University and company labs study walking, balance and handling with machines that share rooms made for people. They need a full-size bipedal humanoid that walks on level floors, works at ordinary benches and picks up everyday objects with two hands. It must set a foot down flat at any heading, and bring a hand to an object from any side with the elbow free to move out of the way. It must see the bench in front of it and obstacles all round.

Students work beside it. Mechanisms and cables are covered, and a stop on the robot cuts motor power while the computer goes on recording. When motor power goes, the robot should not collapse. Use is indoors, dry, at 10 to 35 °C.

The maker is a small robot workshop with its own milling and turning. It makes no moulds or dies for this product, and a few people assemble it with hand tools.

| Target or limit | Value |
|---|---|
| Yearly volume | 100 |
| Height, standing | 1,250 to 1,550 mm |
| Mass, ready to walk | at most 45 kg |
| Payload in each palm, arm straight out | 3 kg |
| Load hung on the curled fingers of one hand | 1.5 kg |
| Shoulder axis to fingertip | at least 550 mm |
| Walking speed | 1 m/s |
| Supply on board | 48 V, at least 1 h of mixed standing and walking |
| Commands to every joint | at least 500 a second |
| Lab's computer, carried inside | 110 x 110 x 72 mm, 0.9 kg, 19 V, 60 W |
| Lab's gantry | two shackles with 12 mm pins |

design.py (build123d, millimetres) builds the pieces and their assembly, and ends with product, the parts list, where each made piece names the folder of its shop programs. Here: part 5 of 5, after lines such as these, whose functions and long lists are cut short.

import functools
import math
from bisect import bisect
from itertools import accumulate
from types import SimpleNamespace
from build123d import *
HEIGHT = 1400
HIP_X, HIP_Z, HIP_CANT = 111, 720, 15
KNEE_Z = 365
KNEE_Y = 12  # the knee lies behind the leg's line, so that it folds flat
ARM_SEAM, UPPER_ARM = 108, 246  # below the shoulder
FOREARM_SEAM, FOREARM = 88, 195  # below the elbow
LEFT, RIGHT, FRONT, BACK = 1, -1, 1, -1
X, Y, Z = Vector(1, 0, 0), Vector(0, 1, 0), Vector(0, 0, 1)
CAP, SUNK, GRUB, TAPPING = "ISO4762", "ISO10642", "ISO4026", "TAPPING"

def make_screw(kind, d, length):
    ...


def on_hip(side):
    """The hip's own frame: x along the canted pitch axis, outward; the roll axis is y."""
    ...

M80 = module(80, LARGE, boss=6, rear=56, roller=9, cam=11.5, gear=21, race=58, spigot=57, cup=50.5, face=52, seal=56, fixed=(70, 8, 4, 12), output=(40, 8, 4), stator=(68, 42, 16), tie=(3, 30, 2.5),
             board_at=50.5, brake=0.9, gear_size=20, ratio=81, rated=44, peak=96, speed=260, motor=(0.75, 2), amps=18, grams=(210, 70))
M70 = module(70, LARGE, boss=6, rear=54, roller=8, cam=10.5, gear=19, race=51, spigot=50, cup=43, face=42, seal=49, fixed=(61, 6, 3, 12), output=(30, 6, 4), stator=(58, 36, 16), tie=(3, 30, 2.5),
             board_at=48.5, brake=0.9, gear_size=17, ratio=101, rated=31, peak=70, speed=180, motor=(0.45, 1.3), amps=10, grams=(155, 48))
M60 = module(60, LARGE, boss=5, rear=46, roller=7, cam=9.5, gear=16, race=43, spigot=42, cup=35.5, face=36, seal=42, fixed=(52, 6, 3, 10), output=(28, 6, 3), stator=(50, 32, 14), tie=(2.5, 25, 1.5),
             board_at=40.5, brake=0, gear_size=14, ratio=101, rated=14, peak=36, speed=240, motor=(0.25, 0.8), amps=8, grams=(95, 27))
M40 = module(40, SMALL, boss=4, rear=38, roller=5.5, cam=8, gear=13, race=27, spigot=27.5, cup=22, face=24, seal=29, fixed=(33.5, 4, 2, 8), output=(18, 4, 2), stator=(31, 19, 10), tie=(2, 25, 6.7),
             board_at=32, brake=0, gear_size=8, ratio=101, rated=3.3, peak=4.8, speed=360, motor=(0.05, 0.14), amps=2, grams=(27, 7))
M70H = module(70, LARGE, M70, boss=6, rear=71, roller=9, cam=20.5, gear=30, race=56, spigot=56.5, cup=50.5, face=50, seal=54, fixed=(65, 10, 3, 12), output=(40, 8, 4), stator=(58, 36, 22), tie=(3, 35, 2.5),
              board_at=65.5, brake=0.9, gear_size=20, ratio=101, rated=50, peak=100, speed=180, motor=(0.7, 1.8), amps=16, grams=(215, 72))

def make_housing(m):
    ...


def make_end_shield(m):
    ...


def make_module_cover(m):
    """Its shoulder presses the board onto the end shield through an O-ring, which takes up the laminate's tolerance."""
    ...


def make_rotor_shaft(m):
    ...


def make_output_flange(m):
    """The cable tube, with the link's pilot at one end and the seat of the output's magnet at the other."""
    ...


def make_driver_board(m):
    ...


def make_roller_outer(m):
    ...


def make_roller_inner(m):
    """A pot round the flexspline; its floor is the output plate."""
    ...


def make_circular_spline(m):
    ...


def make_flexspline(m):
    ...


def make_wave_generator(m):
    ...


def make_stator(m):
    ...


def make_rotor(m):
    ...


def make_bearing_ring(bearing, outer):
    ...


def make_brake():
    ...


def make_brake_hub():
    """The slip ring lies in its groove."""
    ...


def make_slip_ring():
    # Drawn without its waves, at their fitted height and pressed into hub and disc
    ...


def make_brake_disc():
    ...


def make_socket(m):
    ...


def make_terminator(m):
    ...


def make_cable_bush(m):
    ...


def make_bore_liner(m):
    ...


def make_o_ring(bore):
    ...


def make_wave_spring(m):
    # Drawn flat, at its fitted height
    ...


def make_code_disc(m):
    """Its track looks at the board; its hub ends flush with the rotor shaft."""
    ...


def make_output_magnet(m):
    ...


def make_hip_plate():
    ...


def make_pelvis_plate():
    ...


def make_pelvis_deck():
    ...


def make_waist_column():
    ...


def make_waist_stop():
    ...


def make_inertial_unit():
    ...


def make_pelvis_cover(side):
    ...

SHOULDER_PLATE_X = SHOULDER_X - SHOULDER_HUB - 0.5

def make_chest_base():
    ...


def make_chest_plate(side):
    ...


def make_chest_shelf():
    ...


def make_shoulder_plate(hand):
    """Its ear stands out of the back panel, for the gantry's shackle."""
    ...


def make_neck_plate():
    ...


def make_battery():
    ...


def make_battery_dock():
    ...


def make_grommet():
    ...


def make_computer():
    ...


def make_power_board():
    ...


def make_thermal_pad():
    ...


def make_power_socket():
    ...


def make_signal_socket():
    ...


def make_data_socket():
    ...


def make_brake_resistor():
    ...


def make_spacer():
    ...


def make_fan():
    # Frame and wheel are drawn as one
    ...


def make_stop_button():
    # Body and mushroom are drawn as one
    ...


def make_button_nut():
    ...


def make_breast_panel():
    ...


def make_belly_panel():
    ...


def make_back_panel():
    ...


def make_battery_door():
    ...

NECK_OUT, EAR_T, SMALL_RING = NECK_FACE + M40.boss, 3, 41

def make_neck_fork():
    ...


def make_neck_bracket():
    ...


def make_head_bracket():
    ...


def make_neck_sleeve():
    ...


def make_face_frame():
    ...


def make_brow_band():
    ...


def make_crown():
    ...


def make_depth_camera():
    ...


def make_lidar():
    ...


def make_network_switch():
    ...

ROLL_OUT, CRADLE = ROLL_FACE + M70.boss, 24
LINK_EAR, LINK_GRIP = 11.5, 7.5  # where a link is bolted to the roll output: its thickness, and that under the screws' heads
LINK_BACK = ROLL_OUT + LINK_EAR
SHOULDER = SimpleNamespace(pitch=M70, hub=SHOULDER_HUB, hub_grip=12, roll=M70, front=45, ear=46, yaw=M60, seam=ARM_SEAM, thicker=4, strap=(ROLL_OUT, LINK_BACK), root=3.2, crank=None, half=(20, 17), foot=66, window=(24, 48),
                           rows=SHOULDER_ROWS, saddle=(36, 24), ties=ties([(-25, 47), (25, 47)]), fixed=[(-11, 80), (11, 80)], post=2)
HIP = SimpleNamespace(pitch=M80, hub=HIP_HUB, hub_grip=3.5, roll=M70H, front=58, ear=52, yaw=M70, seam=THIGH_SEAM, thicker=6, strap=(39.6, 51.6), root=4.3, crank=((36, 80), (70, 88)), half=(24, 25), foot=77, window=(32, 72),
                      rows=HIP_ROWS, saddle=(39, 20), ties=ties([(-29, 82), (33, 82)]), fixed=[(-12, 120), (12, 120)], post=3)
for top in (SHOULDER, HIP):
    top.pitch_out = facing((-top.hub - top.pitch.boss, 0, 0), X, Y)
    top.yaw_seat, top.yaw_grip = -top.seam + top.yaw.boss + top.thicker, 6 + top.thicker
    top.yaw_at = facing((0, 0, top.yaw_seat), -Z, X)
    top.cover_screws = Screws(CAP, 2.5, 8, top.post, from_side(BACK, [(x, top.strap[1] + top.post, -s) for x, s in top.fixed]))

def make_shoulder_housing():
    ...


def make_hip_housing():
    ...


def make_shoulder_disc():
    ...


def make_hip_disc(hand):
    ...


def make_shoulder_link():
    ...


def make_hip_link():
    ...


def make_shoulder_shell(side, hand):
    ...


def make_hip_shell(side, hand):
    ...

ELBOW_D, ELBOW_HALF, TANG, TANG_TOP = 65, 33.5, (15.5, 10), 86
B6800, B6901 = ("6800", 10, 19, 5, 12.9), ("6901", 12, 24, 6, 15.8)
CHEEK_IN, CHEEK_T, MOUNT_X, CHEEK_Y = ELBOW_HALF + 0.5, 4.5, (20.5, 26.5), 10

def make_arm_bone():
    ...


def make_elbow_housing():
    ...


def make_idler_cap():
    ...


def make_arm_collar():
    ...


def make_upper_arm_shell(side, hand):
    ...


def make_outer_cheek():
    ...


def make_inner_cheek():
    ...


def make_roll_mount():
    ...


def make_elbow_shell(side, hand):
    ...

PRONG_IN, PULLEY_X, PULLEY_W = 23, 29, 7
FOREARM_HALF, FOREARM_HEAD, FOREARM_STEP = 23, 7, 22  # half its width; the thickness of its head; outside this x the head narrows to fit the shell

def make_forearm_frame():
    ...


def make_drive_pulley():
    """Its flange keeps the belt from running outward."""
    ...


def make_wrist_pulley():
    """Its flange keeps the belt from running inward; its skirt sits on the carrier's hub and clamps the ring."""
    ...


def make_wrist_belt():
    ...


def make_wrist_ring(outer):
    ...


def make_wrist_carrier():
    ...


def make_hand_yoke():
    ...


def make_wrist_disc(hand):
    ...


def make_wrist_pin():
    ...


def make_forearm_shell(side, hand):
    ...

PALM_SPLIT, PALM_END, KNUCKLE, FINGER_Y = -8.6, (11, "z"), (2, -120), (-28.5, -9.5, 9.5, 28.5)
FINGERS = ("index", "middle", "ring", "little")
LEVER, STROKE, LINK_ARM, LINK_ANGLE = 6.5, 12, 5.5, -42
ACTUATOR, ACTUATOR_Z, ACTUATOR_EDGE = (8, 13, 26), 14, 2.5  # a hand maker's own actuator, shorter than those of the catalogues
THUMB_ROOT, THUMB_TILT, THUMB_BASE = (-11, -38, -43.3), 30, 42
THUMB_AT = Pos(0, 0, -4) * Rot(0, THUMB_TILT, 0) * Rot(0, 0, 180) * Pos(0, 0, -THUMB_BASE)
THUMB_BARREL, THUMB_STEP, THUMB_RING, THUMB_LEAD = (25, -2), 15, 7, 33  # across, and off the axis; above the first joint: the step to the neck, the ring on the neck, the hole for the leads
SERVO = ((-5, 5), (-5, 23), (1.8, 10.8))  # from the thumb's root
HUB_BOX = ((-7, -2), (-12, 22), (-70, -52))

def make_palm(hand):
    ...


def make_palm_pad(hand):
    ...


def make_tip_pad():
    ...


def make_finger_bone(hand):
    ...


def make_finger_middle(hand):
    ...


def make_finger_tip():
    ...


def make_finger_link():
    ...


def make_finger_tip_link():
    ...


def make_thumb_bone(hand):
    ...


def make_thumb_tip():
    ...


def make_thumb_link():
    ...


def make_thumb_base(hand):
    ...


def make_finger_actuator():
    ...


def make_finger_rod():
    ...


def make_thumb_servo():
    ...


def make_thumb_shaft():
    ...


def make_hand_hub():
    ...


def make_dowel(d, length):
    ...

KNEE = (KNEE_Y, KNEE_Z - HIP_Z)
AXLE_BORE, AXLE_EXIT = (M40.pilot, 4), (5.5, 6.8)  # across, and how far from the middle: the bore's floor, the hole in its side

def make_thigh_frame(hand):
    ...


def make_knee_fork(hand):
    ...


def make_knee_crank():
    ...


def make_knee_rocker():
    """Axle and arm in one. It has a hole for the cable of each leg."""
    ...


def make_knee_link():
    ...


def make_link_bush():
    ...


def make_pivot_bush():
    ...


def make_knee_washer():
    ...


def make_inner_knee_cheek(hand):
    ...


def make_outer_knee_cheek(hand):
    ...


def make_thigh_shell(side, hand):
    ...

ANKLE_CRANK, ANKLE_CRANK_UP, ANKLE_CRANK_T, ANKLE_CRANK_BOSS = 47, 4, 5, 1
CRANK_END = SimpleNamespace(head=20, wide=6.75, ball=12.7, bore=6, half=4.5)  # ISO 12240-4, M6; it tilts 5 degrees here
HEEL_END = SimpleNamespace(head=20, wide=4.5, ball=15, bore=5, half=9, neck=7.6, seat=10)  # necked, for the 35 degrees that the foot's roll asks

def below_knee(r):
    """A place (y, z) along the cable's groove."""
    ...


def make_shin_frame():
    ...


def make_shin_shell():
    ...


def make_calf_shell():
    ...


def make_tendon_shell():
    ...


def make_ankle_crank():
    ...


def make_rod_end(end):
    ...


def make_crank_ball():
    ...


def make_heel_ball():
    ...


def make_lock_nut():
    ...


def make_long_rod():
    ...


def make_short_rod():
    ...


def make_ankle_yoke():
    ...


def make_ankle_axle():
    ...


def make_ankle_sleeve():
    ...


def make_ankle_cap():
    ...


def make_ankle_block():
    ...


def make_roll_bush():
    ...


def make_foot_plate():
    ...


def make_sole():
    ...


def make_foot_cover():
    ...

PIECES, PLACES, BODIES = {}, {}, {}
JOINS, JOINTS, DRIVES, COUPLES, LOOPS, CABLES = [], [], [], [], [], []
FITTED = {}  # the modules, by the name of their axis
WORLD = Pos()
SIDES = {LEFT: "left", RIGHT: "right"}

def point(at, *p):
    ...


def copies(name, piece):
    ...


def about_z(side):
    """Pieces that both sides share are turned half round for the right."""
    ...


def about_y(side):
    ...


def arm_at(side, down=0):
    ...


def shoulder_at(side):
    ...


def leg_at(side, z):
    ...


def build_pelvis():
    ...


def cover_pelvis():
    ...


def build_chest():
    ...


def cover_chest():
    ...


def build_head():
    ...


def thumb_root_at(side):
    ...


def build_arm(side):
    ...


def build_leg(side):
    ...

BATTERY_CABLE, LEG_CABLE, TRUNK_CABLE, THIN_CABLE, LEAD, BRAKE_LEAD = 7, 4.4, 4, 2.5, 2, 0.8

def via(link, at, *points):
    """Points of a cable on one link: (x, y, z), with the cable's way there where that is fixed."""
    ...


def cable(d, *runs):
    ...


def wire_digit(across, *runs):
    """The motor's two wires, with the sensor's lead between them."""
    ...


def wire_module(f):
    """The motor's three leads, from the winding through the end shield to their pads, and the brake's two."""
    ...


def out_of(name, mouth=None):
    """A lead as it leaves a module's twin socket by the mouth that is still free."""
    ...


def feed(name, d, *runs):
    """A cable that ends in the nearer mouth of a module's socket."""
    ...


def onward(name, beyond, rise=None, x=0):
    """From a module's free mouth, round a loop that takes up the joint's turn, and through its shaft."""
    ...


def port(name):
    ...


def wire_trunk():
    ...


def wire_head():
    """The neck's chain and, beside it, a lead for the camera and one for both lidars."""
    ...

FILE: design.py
def wire_barrel(top, side, at, below, links, names):
    """From the pitch module through the housing to the roll module, and down the back of the link to the yaw module."""
    s, (barrel, link), (pitch, roll, yaw) = SIDES[side], links, names
    back, rear, d = LINK_BACK + 2.6, top.yaw_seat + top.yaw.rear, LEG_CABLE if top is HIP else TRUNK_CABLE
    far = -top.roll.longer
    feed(f"{s} {roll}", d, onward(f"{s} {pitch}", top.hub_grip, 6.5 if top is HIP else None),
         via(barrel, at, (-37.25, -6, 0, -Y), (-37.25, far - 22, 0, -Y), (-34, far - 30, 0), (-24, far - 33, 7), (-14, far - 30, 14.5)))
    feed(f"{s} {yaw}", d, onward(f"{s} {roll}", LINK_EAR, 8 if top is HIP else None), via(link, below, (0, back + 2, -10), (0, back, -top.window[0], -Z), (0, ROLL_OUT, 5.5 - top.window[1]), (13, 22, rear + 5)))


def wire_arm(side):
    s, at, hand_at = SIDES[side], arm_at(side, UPPER_ARM) * about_z(side), arm_at(side, UPPER_ARM + FOREARM)
    upper, elbow, forearm, wrist, hand = (f"{s} {n}" for n in ("upper arm", "elbow fork", "forearm", "wrist", "hand"))
    x = side * (SHOULDER_PLATE_X - M70.plate - M70.rear + 1.3)
    feed(f"{s} shoulder pitch", TRUNK_CABLE, port(f"{s} arm"), via("chest", WORLD, (side * 35, -61, 1000), (x, -61, 1070), (x, -45, 1096), (x - side * 1.5, -22, 1116)))
    wire_barrel(SHOULDER, side, shoulder_at(side), arm_at(side), (f"{s} shoulder", f"{s} shoulder link"), ("shoulder pitch", "shoulder roll", "arm yaw"))
    feed(f"{s} elbow", TRUNK_CABLE, onward(f"{s} arm yaw", SHOULDER.yaw_grip, 8), via(upper, at, (-11, 0, TANG_TOP + 8, -Z), (-11, 0, 31.5, -Z), (-12, 3.5, 27.3, Y), (-14, 11.5, 25.4), (-15.8, 16.3, 19.5)))
    feed(f"{s} forearm roll", THIN_CABLE, onward(f"{s} elbow", CHEEK_T), via(elbow, at, (41.5, 0, -10), (39, 0, -28), (32, 0, -40), (24, 1, -40.5), (15, 10, -41)))
    feed(f"{s} wrist pulley", THIN_CABLE, onward(f"{s} forearm roll", FOREARM_HEAD), via(forearm, at, (-4, 2, -98.5), (-12.5, 7, -99.5), (-14.2, 9.6, -107)))
    prong = PULLEY_X + PULLEY_W + 1.5
    feed(f"{s} wrist yaw", THIN_CABLE, out_of(f"{s} wrist pulley"), via(forearm, at, (-15.5, 8, -132), (-11, 8, -140.3, X), (4, 8, -140.8), (13, 4, -148), (20, 0, -153), (30, 0, -160), (prong - 1, 0, -170), (prong, 0, -176, -Z), (prong, 0, -191, -Z)),
         via(wrist, hand_at * about_y(side), (31, 0, 0, -X), (23, -1, 0), (21.5, -8, 0, -Y), (21.5, -15, 0, -Y), (19.8, -18.5, 0), (14, -20.5, 5), (9.5, -19.8, 5.5)))
    palm = lambda *points: via(hand, hand_at, *((side * p[0], *p[1:]) for p in points))
    (x0, x1), (y0, y1), (z0, z1) = HUB_BOX
    x = -6.6
    cable(THIN_CABLE, onward(f"{s} wrist yaw", EAR_T, 5), palm((0, 31, -8), (0, 30, -30), (-5.5, 30, -44), (x, 29, -54), (x, y1, -60, -Y)))
    top = KNUCKLE[1] + ACTUATOR_Z + ACTUATOR[2]
    for finger, y, start in zip(FINGERS, FINGER_Y, (-9, -3, 9, 19)):
        wire_digit(Y, palm((x, start, z0, -Z), (x, (start + 0.83 * y) / 2, z0 - 5)), via(f"{s} {finger} finger actuator", hand_at, (side * x, 0.83 * y, top, -Z)))
    wire_digit(X, palm((x, -10.5, z1, Z), (x - 0.5, -11.5, -42), (x - 0.5, THUMB_ROOT[1] + SERVO[1][1], -37, -Y)))
    thumb_at = thumb_root_at(side) * about_z(side) * THUMB_AT
    wire_digit(Z, palm((x, y0, -56, -Y), (x - 0.5, -19, -57)), via(f"{s} thumb swing", thumb_at, (-LEVER, -12.5 * side, THUMB_LEAD, Y * side)),
               via(f"{s} thumb actuator", thumb_at, (-LEVER, -side * ACTUATOR[1] / 2, THUMB_LEAD, Y * side)))


def wire_leg(side):
    s, at, shin_at = SIDES[side], leg_at(side, HIP_Z), leg_at(side, KNEE_Z)
    thigh = lambda *points: via(f"{s} thigh", at, *((side * p[0], *p[1:]) for p in points))
    shin = lambda *points: via(f"{s} shin", shin_at, *points)
    wire_barrel(HIP, side, on_hip(side), at, (f"{s} hip", f"{s} hip link"), ("hip pitch", "hip roll", "hip yaw"))
    feed(f"{s} knee crank", LEG_CABLE, onward(f"{s} hip yaw", HIP.yaw_grip), thigh((10, 1, -171), (28, 7, -173), (38, 16, -196)))
    x, down = side * AXLE_EXIT[1], Vector(0, *below_knee(1)) - Vector(0, KNEE_Y, 0)
    axle = shin((side * 20, KNEE_Y, 0, X * -side), (side * 13, *below_knee(-1.2)), (x, *below_knee(6), down), (x, *below_knee(17), down))
    crossing = shin((0, *below_knee(31))) if side == LEFT else shin((-7.5, *below_knee(27)))
    feed(f"{s} upper ankle crank", LEG_CABLE, out_of(f"{s} knee crank")[:1], thigh((37.8, 16.5, -235, -Z), (33, 15, -254), (29, 8, -290), (32.5, 5, KNEE[1] + 30), (36, 9, KNEE[1] + 12)),
         via(f"{s} thigh", at, (side * 24, *KNEE, X * -side)), axle, crossing, shin((-12, *below_knee(36)), (-21.5, 5.5, -42), (-26.8, 2.5, -52)))
    feed(f"{s} lower ankle crank", LEG_CABLE, onward(f"{s} upper ankle crank", ANKLE_CRANK_T), shin((35, -13, -82), (31, -6, -104), (27.2, 2.5, -114)))


def both(**angles):
    """The same move for both sides."""
    return {f"{s} {axis.replace('_', ' ')}": angle for axis, angle in angles.items() for s in SIDES.values()}


def stride(lifted, standing):
    """One step of the walk, with the arms swinging against the legs."""
    legs = {"hip pitch": (45, -8), "hip roll": (5, 0), "hip yaw": (8, 0), "knee": (80, 10), "ankle pitch": (15, 2), "ankle roll": (-8, 0), "shoulder pitch": (-20, 30), "elbow": (20, 50)}
    return {f"{s} {axis}": angle for axis, angles in legs.items() for s, angle in zip((lifted, standing), angles)}


def grip(angle):
    return both(index_finger=angle, middle_finger=angle, ring_finger=angle, little_finger=angle, thumb=angle / 4)


if __name__ == "__main__":
    order = [*build_pelvis(), *build_leg(LEFT), *build_leg(RIGHT), *cover_pelvis(), *build_chest(), *build_arm(LEFT), *build_arm(RIGHT), *build_head(), *cover_chest()]
    for fitted in FITTED.values():
        wire_module(fitted)
    wire_trunk()
    wire_head()
    for side in SIDES:
        wire_arm(side)
        wire_leg(side)

    assembly = Compound(children=[
        *copies("Pelvis plate", make_pelvis_plate()),  # Pelvis plate
        *copies("Hip plate", make_hip_plate()),  # Hip plate
        *copies("Housing 80", make_housing(M80)),  # Housing 80
        *copies("End shield 80", make_end_shield(M80)),  # End shield 80
        *copies("Module cover 80", make_module_cover(M80)),  # Module cover 80
        *copies("Stator 80", make_stator(M80)),  # Stator 80
        *copies("Roller bearing outer 80", make_roller_outer(M80)),  # Roller bearing outer 80
        *copies("Circular spline 80", make_circular_spline(M80)),  # Circular spline 80
        *copies("Rotor shaft 80", make_rotor_shaft(M80)),  # Rotor shaft 80
        *copies("Rotor 80", make_rotor(M80)),  # Rotor 80
        *copies("Wave generator 80", make_wave_generator(M80)),  # Wave generator 80
        *copies("Output flange 80", make_output_flange(M80)),  # Output flange 80
        *copies("Roller bearing inner 80", make_roller_inner(M80)),  # Roller bearing inner 80
        *copies("Flexspline 80", make_flexspline(M80)),  # Flexspline 80
        *copies("Bearing 6803 inner", make_bearing_ring(M80.bearing, False)),  # Bearing 6803 inner
        *copies("Bearing 6803 outer", make_bearing_ring(M80.bearing, True)),  # Bearing 6803 outer
        *copies("O-ring 80", make_o_ring(M80.seal)),  # O-ring 80
        *copies("Code disc 48", make_code_disc(M80)),  # Code disc 48
        *copies("Output magnet 48", make_output_magnet(M80)),  # Output magnet 48
        *copies("Driver board 48", make_driver_board(M80)),  # Driver board 48
        *copies("Bus socket 48", make_socket(M80)),  # Bus socket 48
        *copies("Cable bush 48", make_cable_bush(M80)),  # Cable bush 48
        *copies("Brake", make_brake()),  # Brake
        *copies("Brake disc", make_brake_disc()),  # Brake disc
        *copies("Brake hub", make_brake_hub()),  # Brake hub
        *copies("Brake slip ring", make_slip_ring()),  # Brake slip ring
        *copies("Cap screw M3x30", make_screw(CAP, 3, 30)),  # Cap screw M3x30
        *copies("Countersunk screw M4x12", make_screw(SUNK, 4, 12)),  # Countersunk screw M4x12
        *copies("Pelvis deck", make_pelvis_deck()),  # Pelvis deck
        *copies("Countersunk screw M4x10", make_screw(SUNK, 4, 10)),  # Countersunk screw M4x10
        *copies("Waist column", make_waist_column()),  # Waist column
        *copies("Housing 70", make_housing(M70)),  # Housing 70
        *copies("End shield 70", make_end_shield(M70)),  # End shield 70
        *copies("Module cover 70", make_module_cover(M70)),  # Module cover 70
        *copies("Stator 70", make_stator(M70)),  # Stator 70
        *copies("Roller bearing outer 70", make_roller_outer(M70)),  # Roller bearing outer 70
        *copies("Circular spline 70", make_circular_spline(M70)),  # Circular spline 70
        *copies("Rotor shaft 70", make_rotor_shaft(M70)),  # Rotor shaft 70
        *copies("Rotor 70", make_rotor(M70)),  # Rotor 70
        *copies("Wave generator 70", make_wave_generator(M70)),  # Wave generator 70
        *copies("Output flange 70", make_output_flange(M70)),  # Output flange 70
        *copies("Roller bearing inner 70", make_roller_inner(M70)),  # Roller bearing inner 70
        *copies("Flexspline 70", make_flexspline(M70)),  # Flexspline 70
        *copies("O-ring 70", make_o_ring(M70.seal)),  # O-ring 70
        *copies("Countersunk screw M3x12", make_screw(SUNK, 3, 12)),  # Countersunk screw M3x12
        *copies("Waist stop", make_waist_stop()),  # Waist stop
        *copies("Cap screw M4x12", make_screw(CAP, 4, 12)),  # Cap screw M4x12
        *copies("Inertial unit", make_inertial_unit()),  # Inertial unit
        *copies("Cap screw M2.5x6", make_screw(CAP, 2.5, 6)),  # Cap screw M2.5x6
        *copies("Hip link", make_hip_link()),  # Hip link
        *copies("Hip housing", make_hip_housing()),  # Hip housing
        *copies("Housing 70H", make_housing(M70H)),  # Housing 70H
        *copies("Stator 70H", make_stator(M70H)),  # Stator 70H
        *copies("Roller bearing outer 70H", make_roller_outer(M70H)),  # Roller bearing outer 70H
        *copies("Circular spline 70H", make_circular_spline(M70H)),  # Circular spline 70H
        *copies("Rotor shaft 70H", make_rotor_shaft(M70H)),  # Rotor shaft 70H
        *copies("Rotor 70H", make_rotor(M70H)),  # Rotor 70H
        *copies("Wave generator 70H", make_wave_generator(M70H)),  # Wave generator 70H
        *copies("Output flange 70H", make_output_flange(M70H)),  # Output flange 70H
        *copies("Roller bearing inner 70H", make_roller_inner(M70H)),  # Roller bearing inner 70H
        *copies("Flexspline 70H", make_flexspline(M70H)),  # Flexspline 70H
        *copies("O-ring 70H", make_o_ring(M70H.seal)),  # O-ring 70H
        *copies("Bore liner 48", make_bore_liner(M80)),  # Bore liner 48
        *copies("Hip disc left", make_hip_disc(LEFT)),  # Hip disc left
        *copies("Countersunk screw M2.5x8", make_screw(SUNK, 2.5, 8)),  # Countersunk screw M2.5x8
        *copies("Countersunk screw M4x20", make_screw(SUNK, 4, 20)),  # Countersunk screw M4x20
        *copies("Knee crank", make_knee_crank()),  # Knee crank
        *copies("Knee rocker", make_knee_rocker()),  # Knee rocker
        *copies("Knee link", make_knee_link()),  # Knee link
        *copies("Link bush", make_link_bush()),  # Link bush
        *copies("Knee washer", make_knee_washer()),  # Knee washer
        *copies("Thigh frame left", make_thigh_frame(LEFT)),  # Thigh frame left
        *copies("Knee fork left", make_knee_fork(LEFT)),  # Knee fork left
        *copies("Pivot bush", make_pivot_bush()),  # Pivot bush
        *copies("Shin frame", make_shin_frame()),  # Shin frame
        *copies("Housing 60", make_housing(M60)),  # Housing 60
        *copies("End shield 60", make_end_shield(M60)),  # End shield 60
        *copies("Module cover 60", make_module_cover(M60)),  # Module cover 60
        *copies("Stator 60", make_stator(M60)),  # Stator 60
        *copies("Roller bearing outer 60", make_roller_outer(M60)),  # Roller bearing outer 60
        *copies("Circular spline 60", make_circular_spline(M60)),  # Circular spline 60
        *copies("Rotor shaft 60", make_rotor_shaft(M60)),  # Rotor shaft 60
        *copies("Rotor 60", make_rotor(M60)),  # Rotor 60
        *copies("Wave generator 60", make_wave_generator(M60)),  # Wave generator 60
        *copies("Output flange 60", make_output_flange(M60)),  # Output flange 60
        *copies("Roller bearing inner 60", make_roller_inner(M60)),  # Roller bearing inner 60
        *copies("Flexspline 60", make_flexspline(M60)),  # Flexspline 60
        *copies("O-ring 60", make_o_ring(M60.seal)),  # O-ring 60
        *copies("Cap screw M2.5x25", make_screw(CAP, 2.5, 25)),  # Cap screw M2.5x25
        *copies("Countersunk screw M3x10", make_screw(SUNK, 3, 10)),  # Countersunk screw M3x10
        *copies("Ankle crank", make_ankle_crank()),  # Ankle crank
        *copies("Countersunk screw M3x14", make_screw(SUNK, 3, 14)),  # Countersunk screw M3x14
        *copies("Pin 6x28", make_dowel(6, 28)),  # Pin 6x28
        *copies("Countersunk screw M3x8", make_screw(SUNK, 3, 8)),  # Countersunk screw M3x8
        *copies("Inner knee cheek left", make_inner_knee_cheek(LEFT)),  # Inner knee cheek left
        *copies("Cap screw M3x16", make_screw(CAP, 3, 16)),  # Cap screw M3x16
        *copies("Outer knee cheek left", make_outer_knee_cheek(LEFT)),  # Outer knee cheek left
        *copies("Ankle yoke", make_ankle_yoke()),  # Ankle yoke
        *copies("Ankle axle", make_ankle_axle()),  # Ankle axle
        *copies("Ankle sleeve", make_ankle_sleeve()),  # Ankle sleeve
        *copies("Bearing 6901 inner", make_bearing_ring(B6901, False)),  # Bearing 6901 inner
        *copies("Bearing 6901 outer", make_bearing_ring(B6901, True)),  # Bearing 6901 outer
        *copies("Foot plate", make_foot_plate()),  # Foot plate
        *copies("Ankle block", make_ankle_block()),  # Ankle block
        *copies("Sole", make_sole()),  # Sole
        *copies("Roll bush", make_roll_bush()),  # Roll bush
        *copies("Pin 10x55", make_dowel(10, 55)),  # Pin 10x55
        *copies("Set screw M4x8", make_screw(GRUB, 4, 8)),  # Set screw M4x8
        *copies("Foot cover", make_foot_cover()),  # Foot cover
        *copies("Tapping screw 2.9x9.5", make_screw(TAPPING, 2.9, 9.5)),  # Tapping screw 2.9x9.5
        *copies("Ankle cap", make_ankle_cap()),  # Ankle cap
        *copies("Shin shell", make_shin_shell()),  # Shin shell
        *copies("Tendon shell", make_tendon_shell()),  # Tendon shell
        *copies("Long rod", make_long_rod()),  # Long rod
        *copies("Crank rod end", make_rod_end(CRANK_END)),  # Crank rod end
        *copies("Crank ball", make_crank_ball()),  # Crank ball
        *copies("Heel rod end", make_rod_end(HEEL_END)),  # Heel rod end
        *copies("Heel ball", make_heel_ball()),  # Heel ball
        *copies("Lock nut", make_lock_nut()),  # Lock nut
        *copies("Countersunk screw M4x16", make_screw(SUNK, 4, 16)),  # Countersunk screw M4x16
        *copies("Short rod", make_short_rod()),  # Short rod
        *copies("Calf shell", make_calf_shell()),  # Calf shell
        *copies("Cap screw M3x12", make_screw(CAP, 3, 12)),  # Cap screw M3x12
        *copies("Thigh shell front left", make_thigh_shell(FRONT, LEFT)),  # Thigh shell front left
        *copies("Cap screw M3x8", make_screw(CAP, 3, 8)),  # Cap screw M3x8
        *copies("Thigh shell back left", make_thigh_shell(BACK, LEFT)),  # Thigh shell back left
        *copies("Cap screw M3x10", make_screw(CAP, 3, 10)),  # Cap screw M3x10
        *copies("Hip shell front left", make_hip_shell(FRONT, LEFT)),  # Hip shell front left
        *copies("Hip shell back left", make_hip_shell(BACK, LEFT)),  # Hip shell back left
        *copies("Cap screw M2.5x8", make_screw(CAP, 2.5, 8)),  # Cap screw M2.5x8
        *copies("Hip disc right", make_hip_disc(RIGHT)),  # Hip disc right
        *copies("Thigh frame right", make_thigh_frame(RIGHT)),  # Thigh frame right
        *copies("Knee fork right", make_knee_fork(RIGHT)),  # Knee fork right
        *copies("Inner knee cheek right", make_inner_knee_cheek(RIGHT)),  # Inner knee cheek right
        *copies("Outer knee cheek right", make_outer_knee_cheek(RIGHT)),  # Outer knee cheek right
        *copies("Thigh shell front right", make_thigh_shell(FRONT, RIGHT)),  # Thigh shell front right
        *copies("Thigh shell back right", make_thigh_shell(BACK, RIGHT)),  # Thigh shell back right
        *copies("Hip shell front right", make_hip_shell(FRONT, RIGHT)),  # Hip shell front right
        *copies("Hip shell back right", make_hip_shell(BACK, RIGHT)),  # Hip shell back right
        *copies("Pelvis cover front", make_pelvis_cover(FRONT)),  # Pelvis cover front
        *copies("Cap screw M2.5x16", make_screw(CAP, 2.5, 16)),  # Cap screw M2.5x16
        *copies("Pelvis cover back", make_pelvis_cover(BACK)),  # Pelvis cover back
        *copies("Chest base", make_chest_base()),  # Chest base
        *copies("Chest plate front", make_chest_plate(FRONT)),  # Chest plate front
        *copies("Chest shelf", make_chest_shelf()),  # Chest shelf
        *copies("Computer", make_computer()),  # Computer
        *copies("Shoulder plate left", make_shoulder_plate(LEFT)),  # Shoulder plate left
        *copies("Shoulder plate right", make_shoulder_plate(RIGHT)),  # Shoulder plate right
        *copies("Neck plate", make_neck_plate()),  # Neck plate
        *copies("Housing 40", make_housing(M40)),  # Housing 40
        *copies("End shield 40", make_end_shield(M40)),  # End shield 40
        *copies("Module cover 40", make_module_cover(M40)),  # Module cover 40
        *copies("Stator 40", make_stator(M40)),  # Stator 40
        *copies("Roller bearing outer 40", make_roller_outer(M40)),  # Roller bearing outer 40
        *copies("Circular spline 40", make_circular_spline(M40)),  # Circular spline 40
        *copies("Rotor shaft 40", make_rotor_shaft(M40)),  # Rotor shaft 40
        *copies("Rotor 40", make_rotor(M40)),  # Rotor 40
        *copies("Wave generator 40", make_wave_generator(M40)),  # Wave generator 40
        *copies("Output flange 40", make_output_flange(M40)),  # Output flange 40
        *copies("Roller bearing inner 40", make_roller_inner(M40)),  # Roller bearing inner 40
        *copies("Flexspline 40", make_flexspline(M40)),  # Flexspline 40
        *copies("Bearing 6700 inner", make_bearing_ring(M40.bearing, False)),  # Bearing 6700 inner
        *copies("Bearing 6700 outer", make_bearing_ring(M40.bearing, True)),  # Bearing 6700 outer
        *copies("O-ring 40", make_o_ring(M40.seal)),  # O-ring 40
        *copies("Code disc 31", make_code_disc(M40)),  # Code disc 31
        *copies("Output magnet 31", make_output_magnet(M40)),  # Output magnet 31
        *copies("Driver board 31", make_driver_board(M40)),  # Driver board 31
        *copies("Bus socket 31", make_socket(M40)),  # Bus socket 31
        *copies("Cable bush 31", make_cable_bush(M40)),  # Cable bush 31
        *copies("Cap screw M2x25", make_screw(CAP, 2, 25)),  # Cap screw M2x25
        *copies("Countersunk screw M2x8", make_screw(SUNK, 2, 8)),  # Countersunk screw M2x8
        *copies("Chest plate back", make_chest_plate(BACK)),  # Chest plate back
        *copies("Power board", make_power_board()),  # Power board
        *copies("Power socket", make_power_socket()),  # Power socket
        *copies("Signal socket", make_signal_socket()),  # Signal socket
        *copies("Spacer", make_spacer()),  # Spacer
        *copies("Grommet", make_grommet()),  # Grommet
        *copies("Battery dock", make_battery_dock()),  # Battery dock
        *copies("Battery", make_battery()),  # Battery
        *copies("Cap screw M4x8", make_screw(CAP, 4, 8)),  # Cap screw M4x8
        *copies("Shoulder link", make_shoulder_link()),  # Shoulder link
        *copies("Shoulder housing", make_shoulder_housing()),  # Shoulder housing
        *copies("Shoulder disc", make_shoulder_disc()),  # Shoulder disc
        *copies("Arm bone", make_arm_bone()),  # Arm bone
        *copies("Elbow housing", make_elbow_housing()),  # Elbow housing
        *copies("Idler cap", make_idler_cap()),  # Idler cap
        *copies("Arm collar", make_arm_collar()),  # Arm collar
        *copies("Bearing 6800 inner", make_bearing_ring(B6800, False)),  # Bearing 6800 inner
        *copies("Bearing 6800 outer", make_bearing_ring(B6800, True)),  # Bearing 6800 outer
        *copies("Inner cheek", make_inner_cheek()),  # Inner cheek
        *copies("Roll mount", make_roll_mount()),  # Roll mount
        *copies("Outer cheek", make_outer_cheek()),  # Outer cheek
        *copies("Forearm frame", make_forearm_frame()),  # Forearm frame
        *copies("Wrist carrier", make_wrist_carrier()),  # Wrist carrier
        *copies("Wrist ring outer", make_wrist_ring(True)),  # Wrist ring outer
        *copies("Wrist ring inner", make_wrist_ring(False)),  # Wrist ring inner
        *copies("Drive pulley", make_drive_pulley()),  # Drive pulley
        *copies("Wrist pulley", make_wrist_pulley()),  # Wrist pulley
        *copies("Pin 2x8", make_dowel(2, 8)),  # Pin 2x8
        *copies("Wrist belt", make_wrist_belt()),  # Wrist belt
        *copies("Wrist disc left", make_wrist_disc(LEFT)),  # Wrist disc left
        *copies("Wrist disc right", make_wrist_disc(RIGHT)),  # Wrist disc right
        *copies("Wrist pin", make_wrist_pin()),  # Wrist pin
        *copies("Bore liner 31", make_bore_liner(M40)),  # Bore liner 31
        *copies("Cap screw M2x6", make_screw(CAP, 2, 6)),  # Cap screw M2x6
        *copies("Cap screw M2x8", make_screw(CAP, 2, 8)),  # Cap screw M2x8
        *copies("Hand yoke", make_hand_yoke()),  # Hand yoke
        *copies("Palm left", make_palm(LEFT)),  # Palm left
        *copies("Hand hub", make_hand_hub()),  # Hand hub
        *copies("Finger bone left", make_finger_bone(LEFT)),  # Finger bone left
        *copies("Finger bone right", make_finger_bone(RIGHT)),  # Finger bone right
        *copies("Finger middle left", make_finger_middle(LEFT)),  # Finger middle left
        *copies("Finger middle right", make_finger_middle(RIGHT)),  # Finger middle right
        *copies("Finger tip", make_finger_tip()),  # Finger tip
        *copies("Finger link", make_finger_link()),  # Finger link
        *copies("Finger tip link", make_finger_tip_link()),  # Finger tip link
        *copies("Pin 2x13", make_dowel(2, 13)),  # Pin 2x13
        *copies("Pin 2x5", make_dowel(2, 5)),  # Pin 2x5
        *copies("Pin 2x4", make_dowel(2, 4)),  # Pin 2x4
        *copies("Pin 2x9", make_dowel(2, 9)),  # Pin 2x9
        *copies("Finger actuator", make_finger_actuator()),  # Finger actuator
        *copies("Finger rod", make_finger_rod()),  # Finger rod
        *copies("Pin 2.5x78", make_dowel(2.5, 78)),  # Pin 2.5x78
        *copies("Pin 2x78", make_dowel(2, 78)),  # Pin 2x78
        *copies("Thumb servo", make_thumb_servo()),  # Thumb servo
        *copies("Thumb shaft", make_thumb_shaft()),  # Thumb shaft
        *copies("Thumb base left", make_thumb_base(LEFT)),  # Thumb base left
        *copies("Thumb base right", make_thumb_base(RIGHT)),  # Thumb base right
        *copies("Thumb bone left", make_thumb_bone(LEFT)),  # Thumb bone left
        *copies("Thumb bone right", make_thumb_bone(RIGHT)),  # Thumb bone right
        *copies("Thumb tip", make_thumb_tip()),  # Thumb tip
        *copies("Thumb link", make_thumb_link()),  # Thumb link
        *copies("Pin 2.5x18", make_dowel(2.5, 18)),  # Pin 2.5x18

        *copies("Pin 2x18", make_dowel(2, 18)),  # Pin 2x18
        *copies("Palm pad left", make_palm_pad(LEFT)),  # Palm pad left
        *copies("Tapping screw 2.2x9.5", make_screw(TAPPING, 2.2, 9.5)),  # Tapping screw 2.2x9.5
        *copies("Tapping screw 2.9x13", make_screw(TAPPING, 2.9, 13)),  # Tapping screw 2.9x13
        *copies("Forearm shell front left", make_forearm_shell(FRONT, LEFT)),  # Forearm shell front left
        *copies("Forearm shell back left", make_forearm_shell(BACK, LEFT)),  # Forearm shell back left
        *copies("Elbow shell front left", make_elbow_shell(FRONT, LEFT)),  # Elbow shell front left
        *copies("Cap screw M2x10", make_screw(CAP, 2, 10)),  # Cap screw M2x10
        *copies("Elbow shell back left", make_elbow_shell(BACK, LEFT)),  # Elbow shell back left
        *copies("Upper arm shell front left", make_upper_arm_shell(FRONT, LEFT)),  # Upper arm shell front left
        *copies("Upper arm shell back left", make_upper_arm_shell(BACK, LEFT)),  # Upper arm shell back left
        *copies("Shoulder shell front left", make_shoulder_shell(FRONT, LEFT)),  # Shoulder shell front left
        *copies("Shoulder shell back left", make_shoulder_shell(BACK, LEFT)),  # Shoulder shell back left
        *copies("Palm right", make_palm(RIGHT)),  # Palm right
        *copies("Palm pad right", make_palm_pad(RIGHT)),  # Palm pad right
        *copies("Forearm shell front right", make_forearm_shell(FRONT, RIGHT)),  # Forearm shell front right
        *copies("Forearm shell back right", make_forearm_shell(BACK, RIGHT)),  # Forearm shell back right
        *copies("Elbow shell front right", make_elbow_shell(FRONT, RIGHT)),  # Elbow shell front right
        *copies("Elbow shell back right", make_elbow_shell(BACK, RIGHT)),  # Elbow shell back right
        *copies("Upper arm shell front right", make_upper_arm_shell(FRONT, RIGHT)),  # Upper arm shell front right
        *copies("Upper arm shell back right", make_upper_arm_shell(BACK, RIGHT)),  # Upper arm shell back right
        *copies("Shoulder shell front right", make_shoulder_shell(FRONT, RIGHT)),  # Shoulder shell front right
        *copies("Shoulder shell back right", make_shoulder_shell(BACK, RIGHT)),  # Shoulder shell back right
        *copies("Brow band", make_brow_band()),  # Brow band
        *copies("Lidar", make_lidar()),  # Lidar
        *copies("Network switch", make_network_switch()),  # Network switch
        *copies("Depth camera", make_depth_camera()),  # Depth camera
        *copies("Neck fork", make_neck_fork()),  # Neck fork
        *copies("Neck bracket", make_neck_bracket()),  # Neck bracket
        *copies("Head bracket", make_head_bracket()),  # Head bracket
        *copies("Neck sleeve", make_neck_sleeve()),  # Neck sleeve
        *copies("Face frame", make_face_frame()),  # Face frame
        *copies("Crown", make_crown()),  # Crown
        *copies("Breast panel", make_breast_panel()),  # Breast panel
        *copies("Belly panel", make_belly_panel()),  # Belly panel
        *copies("Back panel", make_back_panel()),  # Back panel
        *copies("Fan", make_fan()),  # Fan
        *copies("Stop button", make_stop_button()),  # Stop button
        *copies("Button nut", make_button_nut()),  # Button nut
        *copies("Battery door", make_battery_door()),  # Battery door
        *copies("Board ring 48", make_o_ring(M80.board_d - 2)),  # Board ring 48
        *copies("Board ring 31", make_o_ring(M40.board_d - 2)),  # Board ring 31
        *copies("Wave spring 48", make_wave_spring(M80)),  # Wave spring 48
        *copies("Wave spring 31", make_wave_spring(M40)),  # Wave spring 31
        *copies("Bus terminator 48", make_terminator(M80)),  # Bus terminator 48
        *copies("Bus terminator 31", make_terminator(M40)),  # Bus terminator 31
        *copies("Data socket", make_data_socket()),  # Data socket
        *copies("Brake resistor", make_brake_resistor()),  # Brake resistor
        *copies("Thermal pad", make_thermal_pad()),  # Thermal pad
        *copies("Tip pad", make_tip_pad()),  # Tip pad
        *copies("Pin 5x8", make_dowel(5, 8)),  # Pin 5x8
        *copies("Pin 2x10", make_dowel(2, 10)),  # Pin 2x10
        *copies("Countersunk screw M3x18", make_screw(SUNK, 3, 18)),  # Countersunk screw M3x18
        *copies("Pin 5x16", make_dowel(5, 16)),  # Pin 5x16
        *copies("Countersunk screw M6x18", make_screw(SUNK, 6, 18)),  # Countersunk screw M6x18
        *copies("Cap screw M5x30", make_screw(CAP, 5, 30)),  # Cap screw M5x30
        *copies("Cap screw M3x6", make_screw(CAP, 3, 6)),  # Cap screw M3x6
        *copies("Pin 2x6", make_dowel(2, 6)),  # Pin 2x6
        *copies("Cap screw M3x14", make_screw(CAP, 3, 14)),  # Cap screw M3x14
        *copies("Cap screw M3x35", make_screw(CAP, 3, 35)),  # Cap screw M3x35
        *copies("Cap screw M4x16", make_screw(CAP, 4, 16)),  # Cap screw M4x16
        *copies("Cap screw M4x6", make_screw(CAP, 4, 6)),  # Cap screw M4x6
    ])

    standing = both(hip_pitch=0, hip_roll=0, hip_yaw=0, knee=0, ankle_pitch=0, ankle_roll=0)
    product = {
        "name": "Ti5 walking humanoid",
        "yearly": 100,
        "pieces": PIECES,
        "bodies": BODIES,
        "joins": JOINS,
        "joints": JOINTS,
        "loops": LOOPS,
        "couples": COUPLES,
        "drives": DRIVES,
        "tools": [{"on": f"Palm {s}-1", "at": point(arm_at(side, UPPER_ARM + FOREARM), -side * 25, 0, -90), "payload_kg": 3} for side, s in SIDES.items()],
        "balances": True,
        # Dowel holes are reamed through both pieces, with the screws tight.
        "tolerances": {"together": [["Hip plate", "Pelvis plate"], *([f"Thigh frame {s}", f"Knee fork {s}"] for s in SIDES.values())]},
        # Rails, all from the battery (48 V, 60 A peak; its own switch turns the robot on and off, and it charges in place) through its dock and the power board's main fuse (50 A, slow):
        #   motor bus 48 V: two banks of MOSFETs in series, each fed through its own contact of the stop button, ramped up in 2.5 ms and read back by the computer
        #   plug-in fuses of 25 A a leg and 7.5 A an arm (sized to the thin cable and small sockets past the elbow), and 5 A for the neck; hip and knee together draw 28 A at peak torque and top speed, a shoulder 8 A, for under a second
        #   from 57.5 V down to 56.3, set by a 0.1% reference, a chopper turns braking energy into the brake resistor (480 W), through a slow 3 A fuse; a full pack has 54.6 V
        #   19 V 5 A for the computer, which feeds camera (5 V) and, with 0.7 A, both lidars and their switch (19 V); 12 V 0.5 A for the two fans; 5 V 0.1 A for the inertial unit
        # Each of the 30 modules has its own driver board: a three-phase bridge for the motor (2 to 18 A peak in its three leads), an optical encoder on the rotor, a magnetic one on the output, and CAN.
        # The larger board also switches a brake: 5 W to lift it, then pulsed at half the voltage, 1.3 W, to hold it.
        # Chains of 48 V and CAN FD, from socket to socket through the hollow shafts. Each is a bus of its own, at 1 kHz, terminated on the power board and at its last node:
        #   left leg: hip pitch, roll, yaw, knee, upper ankle, lower ankle; right leg: the waist, then the same
        #   each arm: shoulder pitch, roll, arm yaw, elbow, forearm roll, wrist pitch, wrist yaw, hand hub (two motor wires and a sensor lead to each of five actuators and the thumb servo)
        #   neck: yaw, roll, pitch; beside it a lead from the computer to the camera, and one to the switch in the brow, for both lidars
        # Single leads from the power board: battery dock, computer (19 V; and the six buses with the stop's read-back), stop button, brake resistor, each fan, inertial unit (the sixth bus).
        "cables": CABLES,
        "order": order,
        "show": [
            {"move": {**stride("left", "right"), "waist": 10, "neck yaw": -10}, "seconds": 1},
            {"move": {**stride("right", "left"), "waist": -10, "neck yaw": 10}, "seconds": 1},
            {"move": {**standing, **both(shoulder_pitch=40, shoulder_roll=8, arm_yaw=15, elbow=55, forearm_roll=20, wrist_pitch=15, wrist_yaw=15, thumb_swing=70), "waist": 0, "neck yaw": 0, "neck pitch": 22}, "seconds": 1.2},
            {"move": grip(60), "seconds": 0.6},
            {"move": {**both(shoulder_pitch=65, shoulder_roll=20, elbow=75, forearm_roll=-60, wrist_pitch=-25, wrist_yaw=0), "waist": 45, "neck yaw": 30, "neck roll": 10, "neck pitch": -10}, "seconds": 1.2},
        ],
        "spec": {"grams": 40000, "size": [None, None, HEIGHT], "volts": 48},
    }
